**Background**

Farms and spraying contractors want to spread fertiliser and seed on wet, steep or planted ground where a tractor can't go. They need a battery-powered drone that carries granules, spreads them evenly and travels between fields on a small trailer. We expect to build 20,000 a year. We are a drone maker with our own casting, moulding, machining, sheet, tube, composite and electronics shops, and suppliers for motors, sensors and standard parts.

**Goals**

- Carry 100 kg of granules in at least 120 litres, and show the pilot how much is left.
- Deliver up to 350 kg a minute of fertiliser at 1 kg a litre, and cover strips up to 8 m wide.
- Spread a full load evenly over a flight of at least 5 minutes, with a fifth of the charge left.
- Give at least 1.4 times the take-off weight in thrust, and land under control after one motor fails.
- See obstacles on all sides and the ground below.

**Constraints**

- Battery: the 52.5 V, 41 Ah field pack, 14.7 kg, 270 × 150 × 230 mm, lifted in from above. It gives 500 A continuously and 1,000 A for 10 s.
- Mass without granules, with battery: at most 85 kg.
- Ready to fly: at most 3.6 m each way. Packed by hand with its blades on: within 2.0 × 1.5 m.
- It must refuse to start if anything moved for packing is unlocked.
- Filling height: at most 1.1 m.
- Landing: twice the full weight, on four points; moving parts at least 50 mm above flat ground.
- The spreading equipment comes off, and its metering part opens for cleaning, without tools.
- It works in rain and fertiliser dust and is hosed down daily.

The designer's answer:

### What each corner must lift

The machine weighs 75 kg and takes off at 175 kg, or 1,717 N. Four arms carry 429 N each in hover, on average. I size the arms for 700 N each, which is 1.63 times the weight. A landing at twice the weight puts 858 N on each of four feet on average. The granules' centre lies 80 mm behind the middle, so I allow 950 N on a rear foot.

### Surviving a dead motor inside 3.6 m

Ideal hover power is W^1.5/√(2ρA), so disc area counts.

| Layout at the 3.6 m limit | Disc area | Ideal power | Verdict |
|---|---|---|---|
| Four single rotors, 1.76 m | 9.7 m² | 14.7 kW | fewest parts, but one dead motor brings it down |
| Eight equal arms, 1.0 m rotors | 6.3 m² | 18 kW | survives, but has eight folds |
| Four arms, two rotors on each | 9.7 m² shared | 14.7 kW or less | chosen |

I take 1,575 mm rotors. They span 3,223 mm and leave 73 mm between neighbouring tips. The area is then 7.8 m² and ideal power 16.5 kW. Larger rotors would save about a tenth, but need longer arms and blades.

### Direct drive, two motors back to back

Each rotor needs about 15 N m at 1,560 rpm in hover. The bought outrunner set gives 20 N m rated and 33 N m peak, so no gearbox is needed. Two 6004 bearings, 25 mm apart between centres, carry each shaft. If one motor dies, its partner must double its thrust and torque: 2 × 15 = 30 N m, inside the 33 N m peak but above the 20 N m rating, so only for a short time.

The motors lean 2° in opposite senses, so their side force helps to yaw the aircraft. Blades pivot 50 mm from the axis; spin straightens them, and they fold by hand.

### A fold that leaves the cables alone

Plug-in arms would break a 115 A supply at every trip. A side fold lets the cables pass through the joint. Each arm turns 137° on a vertical 12 mm pin. The front arms go first, and the rear arms close outside them.

At 700 N the front pin sees 700 × 0.583 = 408 N m. Its bushes are 57.7 mm apart, so each takes 7.1 kN: 74 MPa on a 12 × 8 mm bush and 84 MPa shear at the pin's lower end, where an M6 thread hollows it. A lever on the other flank hooks over a catch pin, and a sprung trigger keeps it shut. A reed switch feels each lever, and the flight computer won't start with one open.

The rear stub, 60 × 2.5 mm carbon tube, has its largest moment at its socket's mouth: 700 N × 0.962 m / 6,230 mm³ = 108 MPa. The antenna's lead enters the stub 151 mm further out, through an 8 mm hole. On the underside the hole would lie in 700 N × 0.811 m / 6,230 mm³ = 91 MPa of tension, with about three times that at its edge, and the arm could crack there. So it lies at half the tube's height, where bending hardly stresses it, and a groove 1.5 mm deep in the antenna's clip leads the cable there.

### Filling behind the battery

A hopper wholly under the frame would have its filler under the battery. I let it rise behind the frame instead, with its rim at 914 mm. It bulges out between the legs to 820 mm wide and holds about 134 litres.

It hangs from two load cells at the front and stands on two at the rear. The feeder hangs from the hopper, so the cells weigh everything. Hopper, feeder and legs form one module, held by four hand screws and one plug.

### Metering and throwing

| Metering | Verdict |
|---|---|
| Sliding gate | simple, but its flow changes with the grain |
| Screw | a set volume per turn; chosen |

The screw moves 0.78 litres a turn. Filled to 85% at 600 rpm it gives 0.78 × 0.85 × 600 = 398 kg a minute. The barrel is closed for one and a half pitches before the chute, so a screw at rest holds the granules back. An estimated thrust of 200 N asks 200 × 0.08 / 2π = 2.5 N m, plus friction; the gear motor gives 5.

A 300 mm disc throws the granules. At 500 rpm, 400 kg a minute ask about 9.7 N m of the motor's 10. At 1,100 rpm it has 4.5 N m, enough for only about 80 kg a minute.

### Current and signals

Hover takes 115 A an arm, 460 A in all. Two copper bars feed the arms through 25 mm² leads. Full thrust asks 460 × (2,000/1,560)³ = 970 A, for seconds only. Each arm has one finned controller for both motors, with two separate throttle lines. A short in one motor could take the shared board, and so both rotors, with it; separately fused halves have to be worked out before release. The spreader has its own fuse and bus, so a fault there shouldn't stop the rotors.

A tower holds a bought radar with four cameras. A lidar on the nose's left side looks out to the left and forward, and a radar looks down.

### Pieces at 20,000 a year

The volume pays for dies and moulds.

| Pieces | Material | Process and what it asks |
|---|---|---|
| Motor bases, hubs, mounts, forks, tongues, root sockets, controller housings | aluminium A380 | die casting; 1.5° general draft, seats machined |
| Arm tubes, stubs | carbon fibre | bought tube, drilled and bonded |
| Corner posts, beams, leg sockets | aluminium 6061-T6 | extruded, sawn, drilled |
| Hoops; crossbars | aluminium 6061-T6 | tube bent soft, then aged; sawn tube |
| Hangers | aluminium 5052-H32, 4 mm | blanked, one bend |
| Latch levers | stainless steel 304, 2 mm | blanked and folded |
| Hinge pins; motor shafts | stainless steel 420 | headed; turned; both hardened and ground |
| Blades, guards, tees, trough, disc | PA6-GF30 | moulded; about 1° draft, 3° where mould halves shut on a slope |
| Screw flights | PA6 | moulded as half turns, so no mould has to unscrew |
| Decks, nose, radome | ASA | moulded |
| Hopper; lid | HDPE; PP | blown; moulded |
| Feet, seals | rubber EPDM | pressed, die-cut |

Stators and magnets, gear motors, bearings, load cells, sensors, connectors and fasteners are bought.

### Assembly and service

Frame, stubs and forks come first, then the battery's socket, the flight computer and the battery well. Arms arrive with their motors fitted and are pinned in; then come their harnesses and controllers, the module and the covers. Blades and battery go on last. In the field the battery lifts out by its handle. Two clasps free the feed drive, and the screw slides out forwards.

### Check against the brief

| Target | Verdict |
|---|---|
| 100 kg, 120 litres, load shown | missed so far: about 134 litres as drawn, but some may stay behind; whether steeper flanks and the insert leave 120 has to be worked out; four cells, accuracy to be tested |
| 350 kg a minute | 398 by calculation; to be tested |
| 8 m strip, spread evenly | width and evenness to be tested |
| 5 minutes | 32.8 Ah / (0.62 × 460 + 20 A) = 6.4 min, where 0.62 is the mean share of full hover current as the load falls; to be tested |
| Thrust 1.4 | 1.63 by calculation; to be tested |
| One motor dead | not shown yet: 30 of 33 N m peak, but 20 rated; how long motor and controller bear it has to be worked out, and the landing tested; after a short, it also takes the controller's separately fused halves |
| Obstacles and ground | sensors cover both; range to be tested |
| Battery | fits; 480 of 500 A in loaded hover with the spreader's and electronics' 20 A, by calculation. That leaves only 4%, so the current has to be measured; above 500 A the rotors must grow |
| 85 kg | met: 75 kg |
| 3.6 m | met: 3.22 m |
| Packed 2.0 × 1.5 m | met: about 1.7 × 1.1 m |
| Start lock | missed in part: all four levers are sensed, but not their triggers; the blades have no lock, as spin straightens them. Each trigger needs its own reed switch, in series with its lever's; a place for it, clear of the spring and out of reach of the lever's magnet, has to be worked out. Will the buyer accept blades that don't lock? |
| Filling height 1.1 m | met: 0.91 m at the rim |
| Landing at twice the weight | rear leg 950 N × 170 mm / 1,331 mm³ = 121 MPa fore and aft, where 6061-T6 yields at about 240; sideways bending and the whole frame to be tested |
| 50 mm clearance | 59 mm under the disc's screw as drawn, unloaded; how far legs, mounts and hopper sag under load has to be worked out |
| Tool-free removal and cleaning | cleaning met; removal needs the lifting stand below and has to be tried with it |
| Rain, dust, hosing | to be tested; windings are open to the air, and the motor's order must still ask for varnish |

These weak spots remain:

- The legs leave with the module, so the bare airframe needs a stand. Every drone must come with one, which isn't drawn yet. It has to bear the frame before the hand screws are loosened, or the frame would drop, and then lift it off the module, whose feet stay on the ground.
- High flow and a wide throw don't go together. The width at 350 kg a minute has to be worked out; if it falls short of 8 m, the disc needs a stronger motor. Does the buyer need both at once?
- Glass-filled nylon blades are flexible; their bending and fatigue need tests. Delivery waits for them, as a broken blade can injure.
- The hopper's shallowest flanks slope by only 18 to 24°, and a flat lies over the rear cells, so some granules may stay behind. Fertiliser can rest at 35°, so the flanks must be steeper and the flat needs a sloping insert; the volume left has to be worked out.
- There is no stop button on the spreader; the battery's switch and the remote control stop it. A latching button by the filler and a switch at the clasps must cut the screw's and disc's motors, before they catch a hand. Their places, their cables and their circuit on the spreader's board have to be worked out.

The model below doesn't have the triggers' switches, the controllers' separately fused halves, the steeper hopper with its insert, or the spreader's stop button and clasp switch yet. I won't release it without them, the stand, the blade tests and the buyer's answer on the blades' lock.

design.py (build123d, millimetres) builds the pieces and their assembly, and ends with product, the parts list, where each made piece names the folder of its shop programs. Its other words: bodies: what moves as one, the first standing still; joins: how the copies of a body hold; joints: a tree, each at 0 in the pose drawn; stops: copies that meet at the end of a range; springs: their two ends; order: each copy with the way it comes from, and how far; show: about six seconds of the product at work; limbs: a latch, tab or flap that bends as part of its piece; carries: the load of its use; yearly: how many are made in a year; spec: the ratings, loads, sizes and flows of such a product; drives: what moves each axis; tools: tool points with their payload; balances: it walks, flies, swims or balances; harnesses: wires and cables with their ends, holds and runs, cut to length. Part 1 of 5:

FILE: design.py
"""Coaxial farm drone with four folding arms and a granule spreader. x right, y to the rear, z up."""
import math
from collections import defaultdict, namedtuple
from functools import cache

from build123d import *


def polar(r, degrees):
    return r * math.cos(math.radians(degrees)), r * math.sin(math.radians(degrees))


def slope(degrees):
    return math.tan(math.radians(degrees))


def four(x, y):
    return [(x, y), (-x, y), (-x, -y), (x, -y)]


def rect(x0, x1, y0, y1, r=0):
    return [(x0, y0, r), (x1, y0, r), (x1, y1, r), (x0, y1, r)]


def centred(w, h, r=0):
    return rect(-w / 2, w / 2, -h / 2, h / 2, r)


def symmetric(half):
    """Corners with x >= 0, and their mirror images."""
    return [*half, *((-x, *rest) for x, *rest in reversed(half) if x)]


def turned_by(corners, degrees):
    c, s = polar(1, degrees)
    return [(x * c - y * s, x * s + y * c, *rest) for x, y, *rest in corners]


# General
BOTH = (1, -1)
X, Y, Z = Vector(1, 0, 0), Vector(0, 1, 0), Vector(0, 0, 1)
DRAFT, DIE_DRAFT = 1, 1.5  # mouldings, die castings
SHUT_OFF = 3  # draft of windows and notches, where the halves of a mould shut on each other
STOCK = 0.5  # left on a casting for machining
BOND = 0.1  # play of a bonded round seat
TUBE_BOND = 0.3  # of a carbon tube in its socket: a glue line of 0.15, kept by glass beads in the epoxy
LEAD_IN = 0.5
GASKET_T, GASKET_GAP = 1, 0.8  # flat rubber, free and squeezed; the limp frames are self-adhesive, so that they stay in place while a cover goes on
PITCH = {3: 0.5, 4: 0.7, 5: 0.8, 6: 1, 8: 1.25, 12: 1, 16: 1}  # ISO metric: coarse to M8, fine from M12. Machine screws without a lock nut are set with threadlocker
CLEAR = {3: 3.4, 4: 4.5, 5: 5.5, 6: 6.6, 8: 9}
CAP_HEAD = {3: (5.5, 2.5), 4: (7, 3), 5: (8.5, 4), 6: (10, 5), 8: (13, 6)}  # ISO 4762: head, key
BUTTON_HEAD = {3: (5.7, 2), 4: (7.6, 2.5), 5: (9.5, 3), 6: (10.5, 4), 8: (14, 5)}  # ISO 7380: head, key
LOCK_NUT = {4: (7, 3.2, 5), 5: (8, 4.7, 6.2), 6: (10, 5.2, 7)}

# Rotor motor: z runs from the mount's face toward the blades
MOTOR_SCREWS, FOOT_D = four(41, 41), 13
BASE_FLOOR, BASE_TOP = (2, 5), 45
BEARING = (20, 27, 42, 12)  # 6004: bore, inner ring, outside, width
BEARINGS_AT, BEARING_SEAT = (8, 33), BEARING[2] - 0.02  # N7, with retaining compound against heat
STATOR_D, STATOR_BORE, CORE_Z, COIL_Z = 155, 112, (27, 43), (21, 49)
SLOTS, POLES, AIR_GAP = 36, 42, 0.6
YOKE_D, YOKE_BORE, YOKE_Z = 166, 161, (23, 53)
FAN_D, FAN_Z, FAN_VANES, COVER_T = 180, (55, 74), 24, 2
FAN_SCREWS, FAN_SEAT = [polar(80, 37.5 + 90 * k) for k in range(4)], 62
HUB_TOP, SHAFT_END, SHAFT_PRESS = 73, BEARINGS_AT[0] + 0.4, 0.04  # the shaft ends short, so that its screw clamps inner rings and spacer
LEAD_D, LEAD_Y, LEAD_PITCH, LEAD_END = 7.6, 68, 11, -16
LEADS = [(k * LEAD_PITCH, LEAD_Y) for k in (-1, 0, 1)]
LEAD_BOX_SCREWS = [Plane((x, 79 - 15 * slope(5), -1), z_dir=(0, *polar(1, -5))) for x in (16.5, -16.5)]
SPACER = (20.1, 25, BEARINGS_AT[1] - BEARINGS_AT[0] - BEARING[3])  # between the inner rings; of aluminium, so that it grows as the base does
GUARD_SECTION = [(46, 0), (66, 0), (77, 5), (82, 15), (82 + 2 * slope(DRAFT), 17), (80.4, 17), (80.3, 15.4), (75.7, 6.4), (65.8, 2), (46, 2)]

# Blades and their clamp
ROTOR_D, PIVOT_R = 1575, 50
PIVOTS, CLAMP_POSTS = [(PIVOT_R, 0), (-PIVOT_R, 0)], four(24, 22)
PIVOT_SEAT, ROOT_T, ROOT_D, WASHER_T, SLEEVE_D = 78, 18, 42, 1, 14
CLAMP_Z = PIVOT_SEAT + ROOT_T + 2 * WASHER_T
SEAT_R, SEAT_T, PIVOT_BOSS = 20, 1.5, 19  # a steel plate, clamped under the sleeves, ties the pivots and carries the whole of the hub-side washers
SEAT_PLATE = symmetric([(22, -7, 4), (36, -SEAT_R, 6), (PIVOT_R + SEAT_R, -SEAT_R, 19), (PIVOT_R + SEAT_R, SEAT_R, 19), (36, SEAT_R, 6), (22, 7, 4)])
SLEEVE = (8.2, SLEEVE_D - 0.2, CLAMP_Z - PIVOT_SEAT)  # bore, outside, length
BOSS_TOP = PIVOT_SEAT - SEAT_T
BLADE_FOLD = 95
FLUTES = [(56, -17, -1), (18, -10.5, 1.8), (20.4, -3.5, 2.4), (20.4, 3.5, 3.4), (18, 10.5, 3.6)]  # under the neck: start, middle, floor
BLADE_ROWS = [  # from the pivot, leading edge, trailing edge, thickness, pitch, rise, 0 bar to 1 aerofoil
    (14, 15, -15, 13, 0, 0, 0), (28, 17.5, -17.5, 13, 0, 0, 0), (42, 18, -18, 12, 2, 0.5, 0.1), (58, 19, -22, 10, 8, 0.4, 0.4),
    (76, 21, -35, 7.6, 14, 0, 0.8), (96, 23, -53, 6.6, 17, 0, 1), (118, 24, -65, 6.4, 18, -1, 1), (145, 25, -66, 6.4, 18, -1.5, 1),
    (185, 25, -63, 6.3, 17, -1.5, 1), (245, 24, -59, 6.2, 15.5, -1, 1), (320, 23, -54, 6, 14, -1, 1), (400, 22, -49, 5.6, 12.5, -0.5, 1),
    (480, 20, -44, 5.2, 11, 0, 1), (560, 18, -39, 4.6, 10, 0, 1), (630, 16, -35, 4, 9, 0, 1), (690, 14, -31, 3.5, 8, 0, 1), (ROTOR_D // 2 - PIVOT_R, 9, -29, 3, 7.5, 0, 1)]

# Arms: x runs outward along the tube
ROTOR_XY, ARM_Z = 824, 805
HEADING = {"front": -45, "rear": 50.4}  # of the right arms
FOLD_AT = {"front": 583, "rear": 557}  # from the rotor axis
TUBE_D, STUB_D, TUBE_WALL = 52, 60, 2.5
STUB_PIN, ROOT_PIN_Z, FORK_PIN_X = (5, 8), -5.5, -109  # two pins at each end clock a stub and back up its bond; they lie where bending leaves it unstressed

# Motor mount, about the rotor axis; +y is the controller's side
MOUNT_HALF, MOUNT_FACE, MOTOR_LEAN, EAR_T, RECESS = 50, 49, 2, 6, 34
MOUNT_MOUTH, TUBE_END, MOUNT_BOLT, BOLT_SEAT = -78, -12, -30, 32
MOUNT_DRAIN_D, MOUNT_DRAIN = 8, (37, 0)  # rain and wash water leave the upper well through its floor
LEANING_SEATS = {s: [Rot(0, a, 0) * Pos(0, 0, MOUNT_FACE) * Rot(-s * MOTOR_LEAN, 0, 0) for a in (0, 180)] for s in BOTH}  # the mount goes on either way up
MOTOR_SEATS = LEANING_SEATS[1]
CLIP_X, CLIP_LEGS, CLIP_HIGH = -26, [(0, 24), (0, -24)], 31
CLIP_Y = MOUNT_HALF - 0.35

# Speed controller: z runs away from the tube
ESC_X, ESC_Y, ESC_SIZE, ESC_WALL = -215, 40, (150, 120, 24), 2
ESC_SCREWS, CRADLE_POSTS = four(69, 54), four(58, 34)
ESC_BOARD, ESC_BOARD_Z, BRIDGE_PITCH = (142, 98, 2), 14, 15.8
ESC_BOARD_TOP = ESC_BOARD_Z + ESC_BOARD[2]
ESC_BOARD_SCREWS = [(x, s * y) for x, y in ((-66, 44), (-19.5, 2 * BRIDGE_PITCH), (43.5, 2 * BRIDGE_PITCH)) for s in BOTH]
FINS_X, FIN_PITCH, FINS, FIN_Z = 12, 4.8, 12, (21.5, 33)
HEAT_LAND, THERMAL_PAD, PAD_T = rect(-17, 41, -49, 49, 2), rect(-15.5, 39.5, -48, 48), 0.5  # the fins' base comes down to the board's copper
PHASE_Y, PHASE_Z, PHASE_END, ARM_LIGHTS = 26, 21, 100, (-20, 20)
TERMINAL_COVERS, TERMINAL_SCREWS, TERMINAL_COVER = [(59, PHASE_Y), (59, -PHASE_Y)], four(9, 21), (30, 50, 2.5)
TERMINAL_X, TERMINAL_HALF, TERMINAL_Z, POST_X, POST_T, LUG_T = 51, 17, (15, 27), 58, 4, 2  # the bay under each cover, and the brass posts in it
SUPPLY_X, SUPPLY_PITCH, SUPPLY_MOUTH = -30, 14, 2
SUPPLY_PADS, PHASE_PADS = (7.5, [(SUPPLY_X, s * SUPPLY_PITCH / 2) for s in BOTH]), [(6.2, [(POST_X, s * PHASE_Y + y) for y, _ in LEADS]) for s in BOTH]
CABLE_WINDOW = (-48, 14, -15, 15)

# Fold: the origin lies on the tube's axis, and the arm folds toward +y
FOLD_PIVOT, FOLD_ANGLE = (0, 16), 137.3
FORK_PLAN = [(-83, -35), (10, -35, 10), (38, 4, 25), (24, 52, 24), (-54, 52, 8), (-83, 35)]
TONGUE_PLAN = [(-6, -35), (27, -35, 2), (27, 31, 3), (-18, 35, 16), (-18, 0, 10), (-6, -22)]
FORK_GAP, FORK_PLATE, FORK_RIM, FORK_BOSS, TONGUE_HALF, WALL_END = 34, 39.4, 41.4, 44, 32.85, -4
FORK_MOUTH, FORK_FLOOR, FORK_SOCKET_D, TONGUE_FLOOR, TONGUE_MOUTH = -135, -83, 69, 25, 75
TONGUE_BOLTS, TONGUE_BOLT_SEAT = [(60, 16), (60, -16)], 36
TONGUE_ROOT, TONGUE_FLARE, TONGUE_ROOT_R = (26, 48), 2.5, 4  # the socket thickens toward a fillet, which leads the arm's moment into the cheeks
BUSH = (12, 14, 9, 20)  # ISO 3547 flanged bush: bore, outside, length, flange
ANVIL_X, STOP_LUG, STOP_SCREW = -7.2, (-3, 5), (6, 12)  # the stop screw takes up the latch's play
LOCK_SWITCH, LOCK_MAGNET, LOCK_AT = (6, 22), (6, 3), (-32, -53, 12)  # a reed switch in the fork feels the shut lever
LEVER_PIN, CATCH_PIN, TRIGGER_PIN, LATCH_HALF = (51, -45), (-14, -45), (-57, -45), 17.6
LEVER_X, LEVER_BACK, LEVER_EDGE, LEVER_T, LEVER_BEND, LEVER_HALF = (-60, 66), -60, -37.5, 2, 2, 20
LEVER_OPEN, TRIGGER_OPEN = 90, -29.8
TRIGGER_SECTION = [(-54, -38.5), (-51.5, -35.5), (-49, -35.5), (-50, -51.5, 5), (LEVER_X[0] - 0.05, -52.5, 1), (LEVER_X[0] - 0.05, -60.5), (TRIGGER_PIN[0], -60.5), (TRIGGER_PIN[0], -62),
                   (-62, -67), (-66, -67, 2), (-67, -55, 3), (-88, -55, 1.5), (-88, -50, 1.5), (-66, -50, 2), (-63, -38.5, 3)]  # heel, hook, thumb piece; the hook bears past its pivot, so a pull on the lever draws it on
TRIGGER_Z, SPRING_AT, SPRING_Y = (0.1, 19.8), (-74, 10), (-51.5, -33.5)

# Centre frame; its pieces are drawn about the arms' height
FRAME_HALF, FRAME_REAR, POST_FACE, POST_HIGH, WING_T = 228, 45, 42, 89.2, 10
BEAM = (96, 25, 3)  # channel: web, flange, wall
BEAM_FACE, BEAM_TOP, BEAM_BOTTOM = FRAME_HALF + BEAM[2], ARM_Z + BEAM[0] / 2, ARM_Z - BEAM[0] / 2
BEAM_ROWS, SIDE_SCREWS, FRONT_SCREWS, REAR_SCREWS = (34, -34), (-148, -100, -32, 16), (100, 148), (66, 106)
HANDLES_Y, HANDLE_Z, BEAM_SINK = (-124, -8), 22, 17.9  # the side beams' screws lie flush, so that the module slides off
SIDE_LAND, LAND_FROM, BEAM_DOWEL = 4, 15, (8, 12)  # the side beams' web is so much thicker along the countersinks; dowels locate the cross beams
BEAM_SPAN = {"side": (-164, 34), "front": (-166, 166), "rear": (-118, 118)}
ROOT_SCREWS, ROOT_FLANGE, ROOT_MOUTH, ROOT_FLOOR, ROOT_END, SPIGOT_D = four(33, 35), 10, 24, -34, -40, 67
WHIP_AT, WHIP_DROP, WHIP_GROOVE = 811, 129, 1.5  # from the rotor axis; below the stub's axis; depth of the lead's groove in the clip

# Decks, nose and tower
DECK_TOP, SKIN = 868, 2
DECK_PLAN = [(116, -231, 3), (168, -231, 5), (229, -170, 5), (229, 38, 5), (190, 70, 5), (138, 40, 4), (138, -138, 2), (116, -138, 3)]
DECK_HOLLOW = [(118, -229, 2), (167.2, -229, 3), (227, -169.2, 3), (227, 37, 3), (189.8, 67.6, 3), (140, 38.8, 2), (140, -140, 4), (118, -140, 2)]
DECK_SCREWS = [(206, -185), (198, 57)]
GNSS_AT, PEDESTAL, GNSS = (168, -184), (52, 903), (40, 31)  # diameter, top; diameter, height
NOSE_R, NOSE_TOP, NOSE_BACK, HOOD_END, HOOD_HALF = 5, 888, -231.5, -138, 121
NOSE_CHEEK, NOSE_CHIN = [(164, -245, 846), (164, -245, 764), (124, -305, 772)], [(62, -366, 752), (-62, -366, 752), (70, -120, 746)]
NOSE_POINTS = [(42, -386, 822), NOSE_CHIN[0], (66, -336, 883), (124, -305, 836), *NOSE_CHEEK, (72, -120, 883), (167, -120, 848), (167, -120, 761), NOSE_CHIN[2]]
NOSE_SCREWS = [(48, 768, 120), (124, 805, 55)]  # x, z, standoff
TOWER_Y, TOWER_D, TOWER_HIGH, CAP_HIGH, TOWER_FOOT = -274, 112, 164, 26, 3
TOWER_SCREWS, CAMERA_Z = [polar(36, a) for a in (90, 210, 330)], 11

# Battery, well and electronics
BATTERY_PLAN, BATTERY_Z = (-135, 135, -135, 15), (620.5, 850)
WELL_PLAN, WELL_STEP, WELL_WALL, WELL_R = (-165, 165, -231, 24), 652, 2.5, 1.3
WELL_VENTS = [rect(662, 742, x - 5, x + 5, 3) for x in (121, -121)]
AIR_CHANNELS, CHANNEL_Y = (-70, 0, 70), (-120, -85)  # through the battery
WELL_DRAINS = [rect(x - 14, x + 14, y0 - 4, y1 + 4, 5) for x in AIR_CHANNELS for y0, y1 in (CHANNEL_Y, (-25, 10))] + [rect(x - 6, x + 6, -85, -35, 5) for x in (148, -148)]  # for cooling air and water
BUS_Y, BUS_T, BUS_Z = -184, 4, (829, 781)  # the bars' seat; plus, minus
BUS_SCREWS, BUS_TAP = four(44, 9), (-32, -9)
SOCKET_SCREWS = [(30, 813), (-30, 813)]
FUSE_AT, FUSE_SCREWS, FUSE_T = (27, -194, 759), [(15, 0), (-15, 0)], 0.8  # ISO 8820-5 SF30 bolt-down fuse, from the plus contact's tap to an insulated post
HUB_BOARD, HUB_AT, HUB_SCREWS = (200, 64, 1.6), (0, -186, 663), [*four(94, 26), (0, 26), (0, -26)]
HUB_SOCKETS = {"supply": (24, 16, 18, 10), "payload": (74, -10, 16, 15), "computer": (-74, -6, 23, 12), "front left": (-61, 21, 14, 12), "front right": (61, 21, 14, 12),
               "rear left": (-80, 21, 14, 12), "rear right": (80, 21, 14, 12), "battery": (-20, 21, 9, 12)}  # middle and size of their windows in the cover
HUB_LEADS, HUB_COVER_HIGH = (3.8, [(HUB_SOCKETS["supply"][0] - s * 4.5, HUB_SOCKETS["supply"][1]) for s in BOTH]), 9
COMPUTER_SIZE, COMPUTER_Z, COMPUTER_SCREWS = (124, 72, 22), 814, four(56.5, 30.5)
COMPUTER_BOARD, COMPUTER_BOARD_Z, COMPUTER_BOARD_SCREWS = (100, 62, 1.6), 12, four(45, 26)
COMPUTER_WINDOWS = [(-40, 40, -29, -16), (37, 49, 4, 18), (-49, -37, 4, 18)]  # under the nose; the plugs in them are greased
DAMPER_T = (2, 1)  # the case floats between a foam mat and four foam washers
RADIO, RADIO_AT, RADIO_SCREWS = (56, 40, 10), (0, 10, 28), [(32, -14), (-32, -14)]
BEAM_PORTS = [(76, 834), (-76, 834), (-76, 790)]

# Landing frame; a hoop is drawn in its own plane, x to the rear and y up the legs
TRACK, SKID_Z, HOOP_LEAN = 778, 20, 13.5
LEG_D, BAR_D, LEG_WALL, BAR_WALL, HOOP_R = 32, 28, 2, {"front": 2, "rear": 4}, 68  # the rear bar carries the hopper
LEG_TOP, LEG_TOPS, LEG_FEET = 742, {"front": -222, "rear": 106}, {"front": -391, "rear": 430}
SKID_RISE, SKID_RAMP, SKID_FLAT = 46, 80, (-232, 250)
HOOP = [(LEG_TOPS["front"], LEG_TOP), (LEG_FEET["front"], 0), (SKID_FLAT[0], 0), (SKID_FLAT[0] + SKID_RAMP, SKID_RISE),
        (SKID_FLAT[1] - SKID_RAMP, SKID_RISE), (SKID_FLAT[1], 0), (LEG_FEET["rear"], 0), (LEG_TOPS["rear"], LEG_TOP)]
BAR_UP, BAR_GAP, LAMP_SCREW_X = {"front": 502, "rear": 314}, 21, 16
LEG_SOCKET, LEG_BOLTS = (42, 38, 125), (22, 58)
FOOT_ARC = 62
TEE_WALL, TEE_REACH, TEE_BOSS, TEE_SCREWS = 3.5, (50, 85), 15, [(37, 26), (22, -27), (-25, 6)]
PEG_D, PEG_OUT = 6, 55  # a tee's pegs key it to leg and bar
HANGER_T, HANGER_BEND, HANGER_TOP, HANGER_SPAN = 4, 4, 850, (-162, 10)
HANGER_WEB, HANGER_ROOT_R = (657, 738), 16  # up the legs: the web keeps its depth from leg to leg, and sweeps into the upright
HANGER_EDGE = 0.25  # break of the outer edge, which hands meet

HOPPER_R, HOPPER_BLEND, HOPPER_WALL = 20, 10, 3.7
HOPPER_TOP, HOPPER_FRONT = [(0, -183, 592), (225, -179, 588), (225, 90, 588)], [(0, -183, 592), (225, -179, 588), (0, -190, 365)]
HOPPER_BODY = [*HOPPER_TOP, (0, 120, 592), HOPPER_FRONT[2], (258, -183, 368), (258, 40, 368), (390, -105, 476), (390, 50, 476), (390, -105, 496), (390, 50, 496),
               (100, 328, 472), (0, 330, 470), (84, -152, 292), (0, -154, 290), (84, 44, 292), (0, 46, 290)]
HOPPER_COLUMN = [(0, 78, 860), (110, 80, 858), (238, 228, 856), (238, 250, 856), (75, 396, 858), (0, 398, 860), (246, 226, 725), (50, 440, 790), (0, 441, 791),
                 (0, 78, 500), (100, 81, 502), (204, 242, 500), (50, 440, 560), (0, 441, 559), (70, 250, 452), (0, 250, 450)]
KEEL_Z = 422  # the flat that stands on the rear cells
HOPPER_BELLY = [(0, 322, KEEL_Z), (86, 320, KEEL_Z), (0, 220, KEEL_Z), (86, 220, KEEL_Z), (190, 222, 456), (0, 474, 505), (255, 469, 525), (255, 310, 515),
                (0, 474, 590), (255, 469, 585), (255, 290, 585), (180, 210, 586), (0, 210, 590)]
NECK, NECK_Z = [(120, 68, 30), (245, 220, 25), (245, 256, 25), (82, 408, 30)], (850, 914)
COLLAR, COLLAR_Z = [(100, -172, 30), (100, 64, 30)], (257, 300)
LID, LID_Z, LID_WALL = [(144, 58, 30), (250, 208, 28), (250, 259, 28), (84, 413, 34)], (888, 920), 2.5
LID_PIN, LID_HINGES, LID_KNUCKLE, LID_OPEN, LID_CATCH_Z, LID_CATCH_OPEN = (52, 897), 83, 44, 105, 895, 6.5
CELL, CELL_AT, PAD_CELL_X, CELL_PAD = (30, 46), (186, -140), 60, (50, 10)  # diameter, height
HOPPER_PLATE, HOPPER_PLATE_T = centred(76, 76, 6), 3  # under the roof, out to the front and side walls
JUNCTION, JUNCTION_Z, JUNCTION_FEET = (140, 90, 30), 492, [(42, 52), (-42, 52)]
JUNCTION_BOARD, JUNCTION_BOARD_AT, JUNCTION_BOARD_SCREWS, JUNCTION_SCREWS = (116, 52, 1.6), (0, 5, 11), four(53, 20), four(64, 39)
JUNCTION_CABLES = {"supply": (-1, 40, 17.6, 9), "feed": (-1, -18, 17.6, 5.4), "disc": (-1, -1, 17.6, 6.4), "cell 1": (1, -15, 15, 4.4), "cell 2": (1, 0, 15, 4.4),
                   "cell 3": (-1, -32, 15, 4.4), "cell 4": (-1, 23, 15, 4.4), "lamp": (-1, -44, 15, 3.6)}  # wall, x, z, diameter; their plugs lie inside the box
POWER_SOCKETS, POWER_ROW = {"supply": 4.2, "feed": 2.1, "disc": 4.2}, 14 - JUNCTION_BOARD[1] / 2  # from the middle to the outer pins
SOCKET_PEGS = (3, [(JUNCTION_CABLES[name][1] + s * half, POWER_ROW - 7.3) for name, half in POWER_SOCKETS.items() for s in ((0,) if name == "feed" else BOTH)])  # Mini-Fit Jr 5569

# Feeder; its round pieces are drawn along z, which runs to the rear
FEED_Z, BARREL_Y, BARREL_R, TROUGH_WALL = 186, (-195, 132), (64, 61), 3
SCREW_R, SCREW_PITCH, FLIGHTS, FLIGHTS_FROM, SCREW_HEX, SCREW_FRONT = 58, 80, 7, -154, 14, -186
SCREW_REAR = FLIGHTS_FROM + FLIGHTS * SCREW_PITCH / 2
DRIVE_FLANGE, DRIVE_FACE, DRIVE_SCREWS = 75, -211, [polar(26, a) for a in (90, 210, 330)]
COUPLING, SET_SCREW_Z = (25, -206, -175), -198
CLASP_PIN, CLASP_KNEE, CLASP_POST, CLASP_KNEE_D, CLASP_OPEN, CLASP_LEVER_OPEN = polar(85, -52), polar(86, 4), polar(85, 28), 11, 68, 84
CLASP_ARC, CLASP_JAW = (-52, 6), (-18, 6)  # degrees about the barrel
CLASP_GROOVE = (-3.9, 4.1)  # between jaw and lip it takes the mouth plate's edge together with the drive's flange
CHUTE, CHUTE_R, CHUTE_SCREWS, GUARD_Z = (55, 60, 128), 10, [(s * 61, y) for s in BOTH for y in (78, 112)], 108
INLET_END = CHUTE[1] - 1.5 * SCREW_PITCH  # from here on the barrel is closed, so a screw at rest lets nothing through
DISC_Y, DISC_D, DISC_Z, GUARD_D = 182, 300, 64, 350

# Wiring
PAYLOAD_PORT = Plane((138, WELL_PLAN[2] + 35 * slope(DRAFT), BEAM_BOTTOM - 35), X, (0, *polar(1, 180 + DRAFT)))
PAYLOAD_HOLE = (16.7, -240, -225, [(PAYLOAD_PORT.origin.Z, PAYLOAD_PORT.origin.X)])
CLIP_WAYS, CLIP_FOOT, CLIP_EYE = 4, 2, (-15, 0)
PLUG_ELBOW = Plane((0, 0, 32), Z, (*polar(1, -55), 0))
COMPUTER_PINS = ("+12VA", "+12VB", "CAN_H", "SPARE_H", "PAY_H", "LOCK_LEFT", "GND", "GND", "CAN_L", "SPARE_L", "PAY_L", "LOCK_RIGHT")
PAYLOAD_PINS = ("VPAY", "GND", "PAY_H", "VPAY", "GND", "PAY_L")
MOTOR_PINS = {"feed": ("FEED_FUSED", "FEED_PWM", "GND", "FEED_TACH"), "disc": ("DISC_FUSED", "GND", "DISC_PWM", "DISC_FUSED", "GND", "DISC_TACH")}


def arm_pins(name):
    end, side = name.upper().split()
    first, last = (f"LOCK_{side}", f"LOOP_{side}") if end == "FRONT" else (f"LOOP_{side}", "GND")
    return "CAN_H", "SPARE_H", first, "CAN_L", "SPARE_L", last


# Sketches and features

CUT = Mode.SUBTRACT
ALONG_X = Plane.YZ  # sketch (y, z), grows along x
ALONG_Y = Plane.ZX  # sketch (z, x), grows along y
Bore = namedtuple("Bore", "at along d depth tap thread ream sink", defaults=(0, 0, 0, 0))


def outline(corners, plane=Plane.XY):
    """A sketch through corners (x, y) or (x, y, radius)."""
    if sum(a[0] * b[1] - a[1] * b[0] for a, b in zip(corners, [*corners[1:], corners[0]])) < 0:
        corners = corners[::-1]
    points, arcs = [Vector(c[0], c[1]) for c in corners], []
    for k, (p, corner) in enumerate(zip(points, corners)):
        r = corner[2] if len(corner) > 2 else 0
        a, b = (points[k - 1] - p).normalized(), (points[(k + 1) % len(points)] - p).normalized()
        half = math.acos(max(-1, min(1, a.dot(b)))) / 2
        arcs.append((p + a * r / math.tan(half), p + (a + b).normalized() * (r / math.sin(half) - r), p + b * r / math.tan(half)) if r else (p,))
    edges = []
    for arc, following in zip(arcs, arcs[1:] + arcs[:1]):
        if len(arc) > 1:
            edges.append(Edge.make_three_point_arc(*arc))
        if (arc[-1] - following[0]).length > 1e-6:
            edges.append(Edge.make_line(arc[-1], following[0]))
    return plane * Face(Wire(edges))


def grow(sketch, way, draft, mode):
    facing = sketch if sketch.normal_at().dot(way) > 0 else -sketch
    extrude(facing, amount=way.length, taper=draft, mode=mode)


def pad(corners, z0, z1, draft=0, plane=Plane.XY, mode=Mode.ADD):
    """Extrudes a sketch from z0 to z1; it narrows toward z1 by the draft."""
    grow(outline(corners, plane.offset(z0)), plane.z_dir * (z1 - z0), draft, mode)


def pocket(corners, z0, z1, draft=0, plane=Plane.XY):
    pad(corners, z0, z1, draft, plane, CUT)


def spin(corners, plane=Plane.XY, mode=Mode.ADD):
    """Revolves a sketch of (r, z) about the plane's axis."""
    revolve(outline(corners, Plane(plane.origin, plane.x_dir, -plane.y_dir)), Axis(plane.origin, plane.z_dir), mode=mode)


def boss(d, z0, z1, at=((0, 0),), draft=0, plane=Plane.XY, mode=Mode.ADD):
    """Round bosses of diameter d at z0 that narrow toward z1 by the draft."""
    high, align = abs(z1 - z0), (Align.CENTER, Align.CENTER, Align.MIN)
    with Locations(*[plane.location * Pos(x, y, z0) * Rot(180 * (z1 < z0), 0, 0) for x, y in at]):
        if draft:
            Cone(d / 2, d / 2 - high * slope(draft), high, align=align, mode=mode)
        else:
            Cylinder(d / 2, high, align=align, mode=mode)


def hole(d, z0, z1, at=((0, 0),), draft=0, plane=Plane.XY):
    boss(d, z0, z1, at, draft, plane, CUT)


def pattern(part, angles, mode=Mode.ADD):
    with Locations(*[Rot(0, 0, a) for a in angles]):
        add(part, mode=mode)


def prism(corners, z0, z1, draft=0, plane=Plane.XY):
    """An extrusion as a body of its own, for patterns and tools."""
    with BuildPart() as p:
        pad(corners, z0, z1, draft, plane)
    return p.part


def basin(corners, z0, z1, draft, radius):
    """An extrusion whose far end is rounded, to hollow a shell with."""
    with BuildPart() as p:
        pad(corners, z0, z1, draft)
        fillet(p.edges().group_by(Axis.Z, reverse=z1 > z0)[0], radius)
    return p.part


def inside_corners(body):
    """The hollow edges where two faces meet at more than 30 degrees."""
    sides, corners = defaultdict(list), ShapeList()
    for face in body.faces():
        for edge in face.edges():
            sides[edge].append(face)
    for edge, faces in sides.items():
        if len(faces) == 2:
            a, b = (face.normal_at(edge @ 0.5) for face in faces)
            if a.get_angle(b) > 30 and a.cross(b).dot(edge % 0.5) < 0:
                corners.append(edge)
    return corners


def revolved(corners, plane=Plane.XY):
    with BuildPart() as p:
        spin(corners, plane)
    return p.part


def faceted(half, radius):
    """A body of flat facets with rounded edges: the hull of balls on these points and their mirror images."""
    with BuildPart() as p:
        ConvexPolyhedron(symmetric(half))
        offset(amount=radius, kind=Kind.ARC)
    return p.part


def tapped(at, along, m, thread, depth=None, sink=0):
    return Bore(at, along, round(m - PITCH[m] + 0.001, 1), depth or thread + 3 * PITCH[m], m, thread, sink=sink)


def reamed(at, along, d, depth):
    return Bore(at, along, round(d - (0.2 if d < 13 else 0.5), 1), depth, ream=d)


def drill(bores):
    """Drilled holes with their points; threads are plain, at the major diameter."""
    tools = []
    for b in bores:
        r = (b.ream or b.d) / 2
        mouth = [(b.tap / 2, 0), (b.tap / 2, b.thread), (r, b.thread)] if b.tap else [(r, 0)]
        if b.sink:
            mouth[:1] = [(b.sink / 2, 0), (mouth[0][0], b.sink / 2 - mouth[0][0])]
        tools.append(revolved([(0, 0), *mouth, (r, b.depth), (0, b.depth + 0.3 * b.d)], Plane(b.at, z_dir=b.along)))
    add(tools, mode=CUT)


def socket_bore(d, depth, plane):
    """A bored seat with its lead-in, sunk from the plane against its axis."""
    r = d / 2
    spin([(0, 0), (r + LEAD_IN, 0), (r, -LEAD_IN), (r, -depth), (0, -depth)], plane, CUT)


def hexagon(flats):
    return [polar(flats / math.sqrt(3), 60 * k) for k in range(6)]


# Standard parts

@cache
def ring(bore, outside, length):
    with BuildPart() as p:
        spin(rect(bore / 2, outside / 2, 0, length))
    return p.part


def shank(m, length):
    return [(m / 2, 0), (m / 2, 0.12 * m - length), (0.38 * m, -length), (0, -length)]


@cache
def cap_screw(m, length):
    head, key = CAP_HEAD[m]
    with BuildPart() as p:
        spin([(0, m), (head / 2, m), (head / 2, 0), *shank(m, length)])
        pocket(hexagon(key), m, 0.45 * m)
    return p.part


@cache
def button_screw(m, length):
    head, key = BUTTON_HEAD[m]
    with BuildPart() as p:
        spin([(0, 0.55 * m), (0.62 * key, 0.55 * m), (head / 2, 0.15 * m), (head / 2, 0), *shank(m, length)])
        pocket(hexagon(key), 0.55 * m, 0.22 * m)
    return p.part


@cache
def countersunk_screw(m, length):
    """ISO 10642; the origin lies on top of the head."""
    with BuildPart() as p:
        spin([(0, 0), (1.12 * m, 0), (m / 2, -0.62 * m), *shank(m, length)[1:]])
        pocket(hexagon(BUTTON_HEAD[m][1]), 0, -0.38 * m)
    return p.part


@cache
def tapping_screw(d, length):
    with BuildPart() as p:
        spin([(0, 0.83 * d), (0.62 * d, 0.83 * d), (0.95 * d, 0.48 * d), (0.95 * d, 0), (d / 2, 0), (d / 2, 0.8 * d - length), (0.1 * d, -length), (0, -length)])
        pocket(hexagon(0.7 * d), 0.83 * d, 0.4 * d)
    return p.part


@cache
def lock_nut(m):
    flats, body, high = LOCK_NUT[m]
    with BuildPart() as p:
        pad(hexagon(flats), 0, body)
        boss(0.94 * flats, body, high, draft=15)
        hole(m, 0, high)
    return p.part


@cache
def grooved_pin(d, length):
    """ISO 8742 and 8744; the ridges that grip are left off"""
    with BuildPart() as p:
        boss(d, 0, length)
        chamfer(p.edges().filter_by(GeomType.CIRCLE), d / 10)
    return p.part


@cache
def shoulder_screw(d, length, m, thread):
    """The origin lies where the shoulder seats."""
    with BuildPart() as p:
        spin([(0, length + 4.5), (5, length + 4.5), (5, length), (d / 2, length), (d / 2, 0), *shank(m, thread)])
        pocket(hexagon(3), length + 4.5, length + 2)
    return p.part


# Rotor motor

@cache
def motor_base_casting():
    low, high = BASE_FLOOR
    shoulders = (BEARINGS_AT[0] + BEARING[3] - STOCK, BEARINGS_AT[1] + STOCK)
    with BuildPart() as p:
        spin([(20.6, low), (58, low), (57.4, CORE_Z[0] + STOCK), (56.8, CORE_Z[0] + STOCK), (56.4, CORE_Z[1]), (54.4, CORE_Z[1]), (53.5, high, 1), (24.8, high, 1),
              (23.8, BASE_TOP), (20.6, BASE_TOP), (20.25, shoulders[1]), (18.8, shoulders[1]), (18.4, shoulders[0]), (20.15, shoulders[0])])
        pattern(prism(rect(23, 55.5, -1.6, 1.6), high - 1, 26, DIE_DRAFT), range(45, 360, 90))
        boss(FOOT_D, low, 17, MOTOR_SCREWS, DIE_DRAFT)
        boss(FOOT_D, low, -STOCK, MOTOR_SCREWS, 3)
        hole(4.6, -STOCK, 15, MOTOR_SCREWS, 2)
        hole(22, low, high + 1, [polar(39.5, a + b) for a in range(0, 360, 90) for b in (-20, 20)], -3)
    return p.part


BASE_HOLES = [tapped((x, y, 0), Z, 6, 15.5, 17.5) for x, y in MOTOR_SCREWS]


@cache
def make_motor_base():
    with BuildPart() as p:
        add(motor_base_casting())
        hole(140, 0, -1)
        socket_bore(BEARING_SEAT, BASE_TOP - BEARINGS_AT[1], Plane.XY.offset(BASE_TOP))
        socket_bore(BEARING_SEAT, BEARINGS_AT[0] + BEARING[3] - BASE_FLOOR[0], Plane((0, 0, BASE_FLOOR[0]), z_dir=-Z))
        r = (STATOR_BORE - BOND) / 2
        spin([(r - LEAD_IN, CORE_Z[1]), (r, CORE_Z[1] - LEAD_IN), (r, CORE_Z[0]), (60, CORE_Z[0]), (60, CORE_Z[1])], mode=CUT)
        drill(BASE_HOLES)
    return p.part


@cache
def make_stator():
    with BuildPart() as p:
        spin(rect(STATOR_BORE / 2, STATOR_D / 2, *CORE_Z))
        pattern(prism(rect(-4.8, 4.8, *COIL_Z, 4), 61.5, 75.5, plane=ALONG_X), [360 * k / SLOTS for k in range(SLOTS)])
        boss(LEAD_D, CORE_Z[0], LEAD_END, LEADS)  # phase leads
    return p.part


@cache
def make_magnet_set():
    inside, outside, z = STATOR_D / 2 + AIR_GAP, (YOKE_BORE - BOND) / 2, (CORE_Z[0] - 1, CORE_Z[1] + 1)
    with BuildPart() as p:
        spin(rect(inside, outside, *z))
        pattern(prism(rect(inside - 1, outside - 0.6, -0.8, 0.8), *z), [360 * k / POLES for k in range(POLES)], CUT)
    return p.part


@cache
def make_rotor_yoke():
    with BuildPart() as p:
        spin(rect(YOKE_BORE / 2, YOKE_D / 2, *YOKE_Z))
        chamfer(p.edges().filter_by(GeomType.CIRCLE).group_by(Axis.Z)[-1], LEAD_IN)
    return p.part


@cache
def rotor_hub_casting():
    z = YOKE_Z[1]
    post = math.degrees(math.atan2(CLAMP_POSTS[0][1], CLAMP_POSTS[0][0]))
    with BuildPart() as p:
        spin([(76.5, z), (78, z), (78.3, z - 6), (80.8, z - 6), (81, z), (FAN_D / 2, z), (FAN_D / 2 - 0.1, FAN_Z[0]), (76.6, FAN_Z[0])])
        spin([(8.9, z), (9.3, BASE_TOP - STOCK), (13.1, BASE_TOP - STOCK), (13.4, z), (15, z), (14.5, HUB_TOP), (9.5, HUB_TOP)])
        pattern(prism(rect(12, 64, -2.2, 2.2), z, z + 8, 3), (post, 90, 180 - post, 180 + post, 270, -post))
        pattern(prism(rect(12, 64, -3.2, 3.2), z, HUB_TOP - 2, DIE_DRAFT), (0, 180))  # the beam between the blade pivots
        pattern(prism(rect(58, 78, -4, 4), z, FAN_Z[0], 3), (0, post, 90, 180 - post, 180, 180 + post, 270, -post))
        boss(PIVOT_BOSS, z, BOSS_TOP, PIVOTS, DIE_DRAFT)
        hole(6.4, BOSS_TOP, z, PIVOTS, DIE_DRAFT)
        cored(11, 3.9, z, FAN_Z[1], CLAMP_POSTS, z + 4)
        boss(6.6, z + 1, FAN_SEAT, FAN_SCREWS, DIE_DRAFT)
    return p.part


HUB_HOLES = [*(tapped((x, y, BOSS_TOP), -Z, 8, 27, 29) for x, y in PIVOTS), *(tapped((x, y, FAN_Z[1]), -Z, 5, 13, 17) for x, y in CLAMP_POSTS),
             *(tapped((x, y, FAN_SEAT), -Z, 3, 6, 7) for x, y in FAN_SCREWS)]


@cache
def make_rotor_hub():
    r, z = (YOKE_BORE - BOND) / 2, YOKE_Z[1]
    with BuildPart() as p:
        add(rotor_hub_casting())
        hole(30, BASE_TOP, BASE_TOP - 1)
        socket_bore(BEARING[0], 30, Plane((0, 0, BASE_TOP), z_dir=-Z))
        spin([(r - LEAD_IN, z - 6), (r, z - 6 + LEAD_IN), (r, z), (82, z), (82, z - 6)], mode=CUT)
        drill(HUB_HOLES)
    return p.part


SHAFT_HEAD, SHAFT_HOLLOW = (24, 3), (14, 42)  # diameter, length
JOURNAL_D = BEARING[0] + 0.01  # k5


@cache
def make_motor_shaft():
    r, seat, top = JOURNAL_D / 2, (BEARING[0] + SHAFT_PRESS) / 2, HUB_TOP + SHAFT_HEAD[1]
    with BuildPart() as p:
        spin([(0, SHAFT_END), (r - LEAD_IN, SHAFT_END), (r, SHAFT_END + LEAD_IN), (r, BASE_TOP + 1), (seat, BASE_TOP + 1), (seat, HUB_TOP),
              (SHAFT_HEAD[0] / 2, HUB_TOP), (SHAFT_HEAD[0] / 2, top), (0, top)])
        drill([tapped((0, 0, SHAFT_END), Z, 8, 18, 28), Bore((0, 0, top), -Z, *SHAFT_HOLLOW)])
    return p.part


@cache
def make_bearing_spacer():
    return ring(*SPACER)


GUARD_VENTS = [a * 7.5 for a in range(16, 57)]


@cache
def guard_vent_mouth():
    """A vent is two pockets that pass each other in the sloping wall, so both its lips are blunt."""
    return prism(rect(77.2, 84, -2.5, 2.5), 4, 11.2, SHUT_OFF)


@cache
def motor_guard_moulding():
    hub, floor, knee, shoulder, rim = GUARD_SECTION[:5]
    with BuildPart() as p:
        revolve(outline([hub, (*floor, 2), (*knee, 2), shoulder, (hub[0], shoulder[1])], Plane.XZ.rotated((0, 0, 63))), Axis.Z, 54)
        pad(rect(-23, 23, 55, 79, 6), 14, -6, 5)  # lead box, blended into its sector of the bowl
        fillet(inside_corners(p), 1)
        spin([(0, 0), floor, knee, shoulder, rim, (0, rim[1])])
        spin([(0, 17), *GUARD_SECTION[5:9], (0, 2)], mode=CUT)
        pocket(rect(-21, 21, 57, 77, 4), 14, -4, 5)
        hole(2 * GUARD_SECTION[0][0], 2, 0, draft=3)
        pocket(rect(-16.8, 16.8, LEAD_Y - 5.6, LEAD_Y + 5.6, 5), -4, -6, 3)
        hole(FOOT_D + 0.4, 2, 0, MOTOR_SCREWS, 3)
        pattern(guard_vent_mouth(), GUARD_VENTS, CUT)
        pattern(prism(rect(75, 79.5, -2.15, 2.15), 16, 8.2, SHUT_OFF), GUARD_VENTS, CUT)
    return p.part


GUARD_HOLES = [Bore(seat.origin, -seat.z_dir, 3.1, 3) for seat in LEAD_BOX_SCREWS]


@cache
def make_motor_guard():
    with BuildPart() as p:
        add(motor_guard_moulding())
        drill(GUARD_HOLES)
    return p.part


BOOT_Z, BOOT_WAIST, BOOT_HOLLOW = (-4, 2), -10, symmetric([(18.2, 63.2, 1), (18.2, 72, 0.5), (13.5, 72), (13.5, 74.2, 0.5)])


@cache
def lead_boot_moulding():
    """It guides the three phase leads out of the guard's lead box."""
    with BuildPart() as p:
        pad(rect(-19.3, 19.3, 62, 75.4, 2.4), *BOOT_Z, -5)
        pocket(BOOT_HOLLOW, BOOT_Z[1], BOOT_Z[0] + 1.5, DRAFT)
        boss(10, BOOT_Z[0], LEAD_END + 3, LEADS, DRAFT)
        for z in (BOOT_Z[1], LEAD_END):
            hole(LEAD_D, BOOT_WAIST, z, LEADS, -0.5)
    return p.part


BOOT_HOLES = [Bore(seat.offset(-2).origin, -seat.z_dir, 2.3, 4.8) for seat in LEAD_BOX_SCREWS]


@cache
def make_lead_boot():
    with BuildPart() as p:
        add(lead_boot_moulding())
        drill(BOOT_HOLES)
    return p.part


FAN_RING_Z, FAN_RING_T = sum(FAN_Z) / 2 - 1, 1.8


def fan_flank(at, side):
    """The section of a wall's face from its foot to its top, with a double bevel at each root on the middle ring."""
    mid, t, leg, belly = FAN_RING_Z, FAN_RING_T, 0.7, 0.25
    foot, under, over, top = ((at - side * abs(z - mid) * slope(DRAFT), z) for z in (FAN_Z[0], mid - leg, mid + t + leg, FAN_Z[1]))
    return [foot, under, (at + side * belly, mid - belly), (at + side * leg, mid), (at + side * leg, mid + t), (at + side * belly, mid + t + belly), over, top]


@cache
def fan_vane():
    lean = {z: abs(z - FAN_RING_Z) * slope(DRAFT) for z in (FAN_Z[0], FAN_RING_Z, FAN_Z[1])}
    with BuildPart() as p:
        pad(symmetric([(1 - by, z) for z, by in lean.items()]), 69, FAN_D / 2, plane=ALONG_X)
        pad(symmetric(fan_flank(1, 1)), 76.2, FAN_D / 2 - 0.6, plane=ALONG_X)
        pad([*((z, 70 + by) for z, by in lean.items()), *((z, FAN_D / 2 - 0.3 - by) for z, by in reversed(lean.items()))], -4, 4, plane=ALONG_Y, mode=Mode.INTERSECT)
    return p.part


@cache
def make_fan_ring():
    mid, r = FAN_RING_Z, FAN_D / 2
    with BuildPart() as p:
        spin([(76, mid), (r, mid), (r - 0.1, mid + FAN_RING_T), (76.1, mid + FAN_RING_T)])
        with Locations(FAN_SCREWS):
            add(revolved([(0, FAN_SEAT), (3.4, FAN_SEAT), (3.5, mid - 0.7), (4.2, mid), (4.1, mid + FAN_RING_T), (3.5, mid + FAN_RING_T + 0.6), (3.3, FAN_Z[1]), (0, FAN_Z[1])]))
        pattern(fan_vane(), range(0, 360, 360 // FAN_VANES))
        wall = [*fan_flank(r - 2.8, -1), *((r - 1 - abs(z - mid) * slope(DRAFT), z) for z in (FAN_Z[1], mid, FAN_Z[0]))]
        pattern(prism(wall, -11.4, 11.4, plane=Plane.XZ), (52.5, 232.5))  # two closed cells take the balancing putty
        hole(CLEAR[3], mid, FAN_Z[1], FAN_SCREWS, -DRAFT)
        hole(CLEAR[3], mid, FAN_SEAT, FAN_SCREWS, -DRAFT)
    return p.part


@cache
def make_fan_cover():
    z = (FAN_Z[1], FAN_Z[1] + COVER_T)
    with BuildPart() as p:
        boss(FAN_D, *z, draft=3)
        for d, at in ((SHAFT_HEAD[0] + 1, [(0, 0)]), (PIVOT_BOSS + 1, PIVOTS), (12, CLAMP_POSTS), (CLEAR[3], FAN_SCREWS)):
            hole(d, *z, at, -3)
    return p.part


@cache
def blade_clamp_casting():
    with BuildPart() as p:
        pad(symmetric([(30, -30, 12), (PIVOT_R + 21, -18, 20), (PIVOT_R + 21, 18, 20), (30, 30, 12)]), CLAMP_Z, CLAMP_Z + 4, 3)
        pad(centred(2 * PIVOT_R, 5), CLAMP_Z + 3, CLAMP_Z + 6.5, 3)
        boss(24, CLAMP_Z + 3, CLAMP_Z + 7, PIVOTS, 10)
        boss(12, CLAMP_Z + 3, CLAMP_Z + 6, CLAMP_POSTS, 5)
        boss(12, CLAMP_Z, FAN_Z[1], CLAMP_POSTS, DIE_DRAFT)
        hole(5, CLAMP_Z + 6, CLAMP_Z, CLAMP_POSTS, 6)
        hole(5, FAN_Z[1], CLAMP_Z, CLAMP_POSTS, DIE_DRAFT)
        for s in BOTH:
            pocket(rect(-14, 14, s * 7, s * 23, 4), CLAMP_Z + 4, CLAMP_Z, 3)
    return p.part


CLAMP_HOLES = [*(Bore((x, y, CLAMP_Z + 7), -Z, 8.2, 9) for x, y in PIVOTS), *(Bore((x, y, CLAMP_Z + 6), -Z, CLEAR[5], 32) for x, y in CLAMP_POSTS)]


@cache
def make_blade_clamp():
    with BuildPart() as p:
        add(blade_clamp_casting())
        drill(CLAMP_HOLES)
    return p.part


@cache
def make_pivot_sleeve():
    with BuildPart() as p:
        add(ring(*SLEEVE))
        chamfer(p.edges().filter_by(GeomType.CIRCLE).group_by(Axis.Z)[-1].sort_by(SortBy.RADIUS)[-1], LEAD_IN)
    return p.part


@cache
def make_seat_plate():
    with BuildPart() as p:
        pad(SEAT_PLATE, 0, SEAT_T)
        hole(SLEEVE[0], 0, SEAT_T, PIVOTS)
    return p.part


def blade_section(row, hand):
    x, lead, trail, thick, pitch, rise, foil = row
    points = []
    for k in range(20):
        c, s = polar(1, 180 + 18 * k)
        across = c * (lead - trail) / 2
        half = thick / 2 * s * (1 + 0.45 * foil * c) / (1 + 0.09 * foil)
        points.append((x, hand * (across + (lead + trail) / 2), rise + across * slope(pitch) + half + 0.25 * thick * foil * s * s))
    return Face(Wire(Edge.make_spline([Vector(q) for q in points], periodic=True, parameters=list(range(21)))))


def flutes(hand):
    return [(rect(x, 92, hand * y - 1.8, hand * y + 1.8, 1.7), -ROOT_T / 2, floor) for x, y, floor in FLUTES]


def blade(hand):
    with BuildPart() as p:
        loft([blade_section(row, hand) for row in BLADE_ROWS])
        r, h = ROOT_D / 2, ROOT_T / 2
        spin([(0, -h), (r - 0.3, -h, 1.5), (r, 0, 100), (r - 0.3, h, 1.5), (0, h)], Plane.XY.rotated((0, 0, 180)))
        for s in BOTH:
            hole(SLEEVE_D, 0, s * h, draft=-0.5)
            spin([(10.5, s * h), (10.7, s * 2.4), (17.3, s * 2.4), (17.5, s * h)], Plane.XY.rotated((0, 0, 180)), CUT)  # coring
        for flute in flutes(hand):
            pocket(*flute, DRAFT)
    return p.part


@cache
def make_blade_ccw():
    return blade(1)


@cache
def make_blade_cw():
    return blade(-1)


# Arm tip

def cored(d, core, z0, z1, at, floor=None, plane=Plane.XY):
    """Cast bosses with a cored lead for the drill, sunk from z1."""
    boss(d, z0, z1, at, DIE_DRAFT, plane)
    hole(core, z1, z0 if floor is None else floor, at, DIE_DRAFT, plane)

def web(a, b, t):
    side = (Vector(b) - Vector(a)).normalized().cross(Z) * t / 2
    return [tuple(Vector(p) + side * s)[:2] for p, s in ((a, 1), (b, 1), (b, -1), (a, -1))]


@cache
def mount_recesses(end):
    """Room for the motor screws at the two corners of one end."""
    side = RECESS if end > 0 else RECESS - 2
    with BuildPart() as p:
        for s in BOTH:
            pad([(end * RECESS, s * side, 3), (end * 130, s * (side - 2)), (end * 130, s * 60), (end * RECESS, s * 60)], -60, 60)
        for seat in MOTOR_SEATS:
            split(bisect_by=Plane(seat).offset(-EAR_T), keep=Keep.BOTTOM)
    return p.part


def socket_core(d, mouth, floor):
    """The slide that cores a tube's socket along x."""
    r = d / 2 - 0.4
    return revolved([(0, mouth), (r, mouth), (r - abs(mouth - floor) * slope(DRAFT), floor), (0, floor)], ALONG_X)


@cache
def motor_mount_casting():
    high, inner, arm = MOUNT_FACE + 3, MOUNT_HALF - 2.8, RECESS - 2.2
    well = [(inner, arm, 2), (arm, arm, 4), (arm, inner, 2), (-arm, inner, 2), (-arm, 28, 2), (-inner, 28, 2)]
    with BuildPart() as p:
        for s in BOTH:
            pad(centred(2 * MOUNT_HALF, 2 * MOUNT_HALF, 9), 0, s * high, DRAFT)
            pad(rect(12, 32, -MOUNT_HALF - 2.5, MOUNT_HALF + 2.5, 2.4), 0, s * 22, DIE_DRAFT)  # raised panel on each flank
            pocket([*well, *((x, -y, r) for x, y, r in reversed(well))], s * high, s, DRAFT)
        spin([(0, MOUNT_MOUTH), (29.5, MOUNT_MOUTH), (29.5, TUBE_END + 2.5), (0, TUBE_END + 4.5)], ALONG_X)
        spin([(0, MOUNT_MOUTH + 1), (31, MOUNT_MOUTH + 2), (31, MOUNT_MOUTH + 7), (0, MOUNT_MOUTH + 8)], ALONG_X)  # bead
        for s in BOTH:
            boss(12, s * 26, s * BOLT_SEAT, [(MOUNT_BOLT, 0)], 3)
            hole(MOUNT_DRAIN_D, 0, s * 2, [MOUNT_DRAIN], -SHUT_OFF)
            add(mount_recesses(s), mode=CUT)
        add(socket_core(TUBE_D, MOUNT_MOUTH, TUBE_END), mode=CUT)
        for seat in MOTOR_SEATS:
            split(bisect_by=Plane(seat).offset(STOCK), keep=Keep.BOTTOM)
    return p.part


MOUNT_HOLES = [*(Bore((seat * Pos(x, y)).position, -Plane(seat).z_dir, CLEAR[6], EAR_T + 1) for seat in MOTOR_SEATS for x, y in MOTOR_SCREWS),
               *(Bore((MOUNT_BOLT, 0, s * BOLT_SEAT), -Z * s, 5.2, 10) for s in BOTH), *(Bore((CLIP_X, s * CLIP_Y, z), -Y * s, 2.8, 5) for _, z in CLIP_LEGS for s in BOTH)]


@cache
def make_motor_mount():
    with BuildPart() as p:
        add(motor_mount_casting())
        for seat in MOTOR_SEATS:
            split(bisect_by=Plane(seat), keep=Keep.BOTTOM)
        socket_bore(TUBE_D + TUBE_BOND, TUBE_END - MOUNT_MOUTH, Plane((MOUNT_MOUTH, 0, 0), z_dir=-X))
        drill(MOUNT_HOLES)
    return p.part


@cache
def make_lead_clip():
    with BuildPart() as p:
        pad(centred(15, 62, 5), CLIP_HIGH - 2.5, CLIP_HIGH, 5)
        boss(12, CLIP_HIGH - 2.5, 0, CLIP_LEGS, DRAFT)
        hole(8.2, CLIP_HIGH, 2.5, CLIP_LEGS, DRAFT)
        hole(3.9, 2.5, 0, CLIP_LEGS, DRAFT)
    return p.part


def arm_tube(end):
    start = TONGUE_FLOOR - FOLD_AT[end]
    x0, x1, z0, z1 = CABLE_WINDOW
    with BuildPart() as p:
        spin(rect(TUBE_D / 2 - TUBE_WALL, TUBE_D / 2, start, TUBE_END), ALONG_X)
        hole(5.2, -30, 30, [(MOUNT_BOLT, 0), *((x - FOLD_AT[end], y) for x, y in TONGUE_BOLTS)])
        pocket(rect(z0, z1, ESC_X + x0, ESC_X + x1, 10), 0, 30, plane=ALONG_Y)
    return p.part


@cache
def make_front_arm_tube():
    return arm_tube("front")


@cache
def make_rear_arm_tube():
    return arm_tube("rear")


BUNDLE_D, COAX_AT, BUSH_T = 19, (0, -16), 6  # two 8.9 mm leads side by side; they are drawn through from the frame, bullet ends first


@cache
def make_cable_bush():
    with BuildPart() as p:
        boss(TUBE_D - 2 * TUBE_WALL - BOND, 0, BUSH_T)
        hole(BUNDLE_D, 0, BUSH_T)
        hole(5, 0, BUSH_T, [COAX_AT])
    return p.part


# Speed controller

def terminal_bays():
    """Through the roof and the end wall."""
    return [prism(rect(TERMINAL_X, 85, y - TERMINAL_HALF, y + TERMINAL_HALF, 2), *TERMINAL_Z, -SHUT_OFF) for _, y in TERMINAL_COVERS]


@cache
def esc_housing_casting():
    long, wide, high = ESC_SIZE
    roof = high - ESC_WALL
    with BuildPart() as p:
        pad(centred(long, wide, 7), 0, high, DIE_DRAFT)
        fillet(p.edges().group_by(Axis.Z)[-1], 2)
        pocket(centred(long - 2 * ESC_WALL, wide - 2 * ESC_WALL, 5), 0, roof, DIE_DRAFT)
        for u, v in four(1, 1):
            pad([(u * 64.6, v * 49.6, 4.4), (u * 74.2, v * 49.6), (u * 74.2, v * 59.2, 6.4), (u * 64.6, v * 59.2)], roof, 0, DIE_DRAFT)
        hole(3.1, 0, 10, ESC_SCREWS, DIE_DRAFT)
        hole(4.6, high, 15, ESC_SCREWS, 3)
        pad(HEAT_LAND, roof, ESC_BOARD_TOP + PAD_T, 3)
        boss(7, roof, ESC_BOARD_TOP, ESC_BOARD_SCREWS, 3)
        boss(6.5, roof, roof - 3.5, [(x + u, y + v) for x, y in TERMINAL_COVERS for u, v in TERMINAL_SCREWS], 3)
        field = FIN_PITCH * (FINS - 1) / 2
        pocket(rect(FINS_X - field, FINS_X + field, -46.5, 46.5), high, FIN_Z[0], 5)
        with Locations((FINS_X, 0)), GridLocations(FIN_PITCH, 1, FINS, 1):
            add([prism(centred(2.2, wide - 7), high, FIN_Z[1], 2), prism(centred(2.2, 94), high, FIN_Z[0], -2)])
        with Locations(*TERMINAL_COVERS):
            add(prism(centred(*TERMINAL_COVER[:2], 4), TERMINAL_Z[1], roof, -3))
        add(terminal_bays(), mode=CUT)
    return p.part


ESC_HOLES = [*(tapped((x, y, 0), Z, 4, 10.5, 12) for x, y in ESC_SCREWS), *(tapped((x, y, ESC_BOARD_TOP), Z, 3, 4.8, 5.8) for x, y in ESC_BOARD_SCREWS),
             *(tapped((x + u, y + v, TERMINAL_Z[1]), -Z, 3, 5.6, 6.5) for x, y in TERMINAL_COVERS for u, v in TERMINAL_SCREWS),
             *(Bore((-61, y, ESC_SIZE[2]), -Z, 6, 3) for y in ARM_LIGHTS)]


@cache
def make_esc_housing():
    with BuildPart() as p:
        add(esc_housing_casting())
        drill(ESC_HOLES)
    return p.part


@cache
def make_terminal_cover():
    with BuildPart() as p:
        pad(centred(*TERMINAL_COVER[:2], 4), 0, TERMINAL_COVER[2], 3)
        hole(CLEAR[3], 0, TERMINAL_COVER[2], TERMINAL_SCREWS, -DRAFT)
    return p.part


Gasket = namedtuple("Gasket", "outline window holes t")  # holes: (d, x, y)
TERMINAL_GASKET = Gasket(centred(*TERMINAL_COVER[:2], 4), rect(-7, 10, -16, 16, 2), [(CLEAR[3], *at) for at in TERMINAL_SCREWS], GASKET_T)
ESC_GASKET = Gasket(centred(ESC_SIZE[0] + 1, ESC_SIZE[1] + 1, 7.5), centred(ESC_SIZE[0] - 5, ESC_SIZE[1] - 5, 4.5), [], 1.2)  # closed-cell foam, which follows the long moulded rim


def gasket(shape):
    with BuildPart() as p:
        pad(shape.outline, 0, shape.t)
        if shape.window:
            pocket(shape.window, 0, shape.t)
        for d, x, y in shape.holes:
            hole(d, 0, shape.t, [(x, y)])
    return p.part


@cache
def make_terminal_gasket():
    return gasket(TERMINAL_GASKET)


@cache
def make_esc_gasket():
    return gasket(ESC_GASKET)


@cache
def make_arm_light_lens():
    with BuildPart() as p:
        pad(centred(17, 110, 5), 0, 7, 8)
        add(basin(centred(13, 106, 3), 0, 5, 8, 1), mode=CUT)
    return p.part


@cache
def make_phase_socket():
    with BuildPart() as p:
        pad(rect(ESC_BOARD[0] / 2 + 0.5, 84, -TERMINAL_HALF, TERMINAL_HALF), *TERMINAL_Z, -SHUT_OFF)
        boots = [(y, PHASE_Z) for y, _ in LEADS]
        for y, _ in LEADS:  # lugs
            pad(rect(POST_X - 5, 74, y - 4.5, y + 4.5, 2), ESC_BOARD_TOP + POST_T, ESC_BOARD_TOP + POST_T + LUG_T)
        hole(CLEAR[4], *TERMINAL_Z, [(POST_X, y) for y, _ in LEADS])
        boss(8.6, 84, PHASE_END, boots, plane=ALONG_X)
        for x in (84, 90, 96):  # ribs of the boots
            boss(10, x, x + 4, boots, plane=ALONG_X)
    return p.part


@cache
def make_phase_post():
    with BuildPart() as p:
        spin([(2, POST_T), (4.5, POST_T), (4.5, 0), (3.05, 0), (3.05, -3), (2, -3)])
    return p.part


@cache
def make_supply_socket():
    d, places = SUPPLY_PADS
    with BuildPart() as p:
        pad(rect(SUPPLY_X - 5.5, SUPPLY_X + 5.5, -13, 13, 3), ESC_BOARD_Z, SUPPLY_MOUTH)
        boss(d - BOND, ESC_BOARD_Z, ESC_BOARD_TOP + 1, places)
    return p.part


def board(size, screws, *terminals):
    with BuildPart() as p:
        pad(centred(*size[:2]), 0, size[2])
        for d, places in ((3.2, screws), *terminals):
            hole(d, 0, size[2], places)
    return p.part


@cache
def make_esc_board():
    return board(ESC_BOARD, ESC_BOARD_SCREWS, SUPPLY_PADS, *PHASE_PADS)


@cache
def cradle_window():
    return prism(rect(*CABLE_WINDOW, 6), 0, -25, -DRAFT)
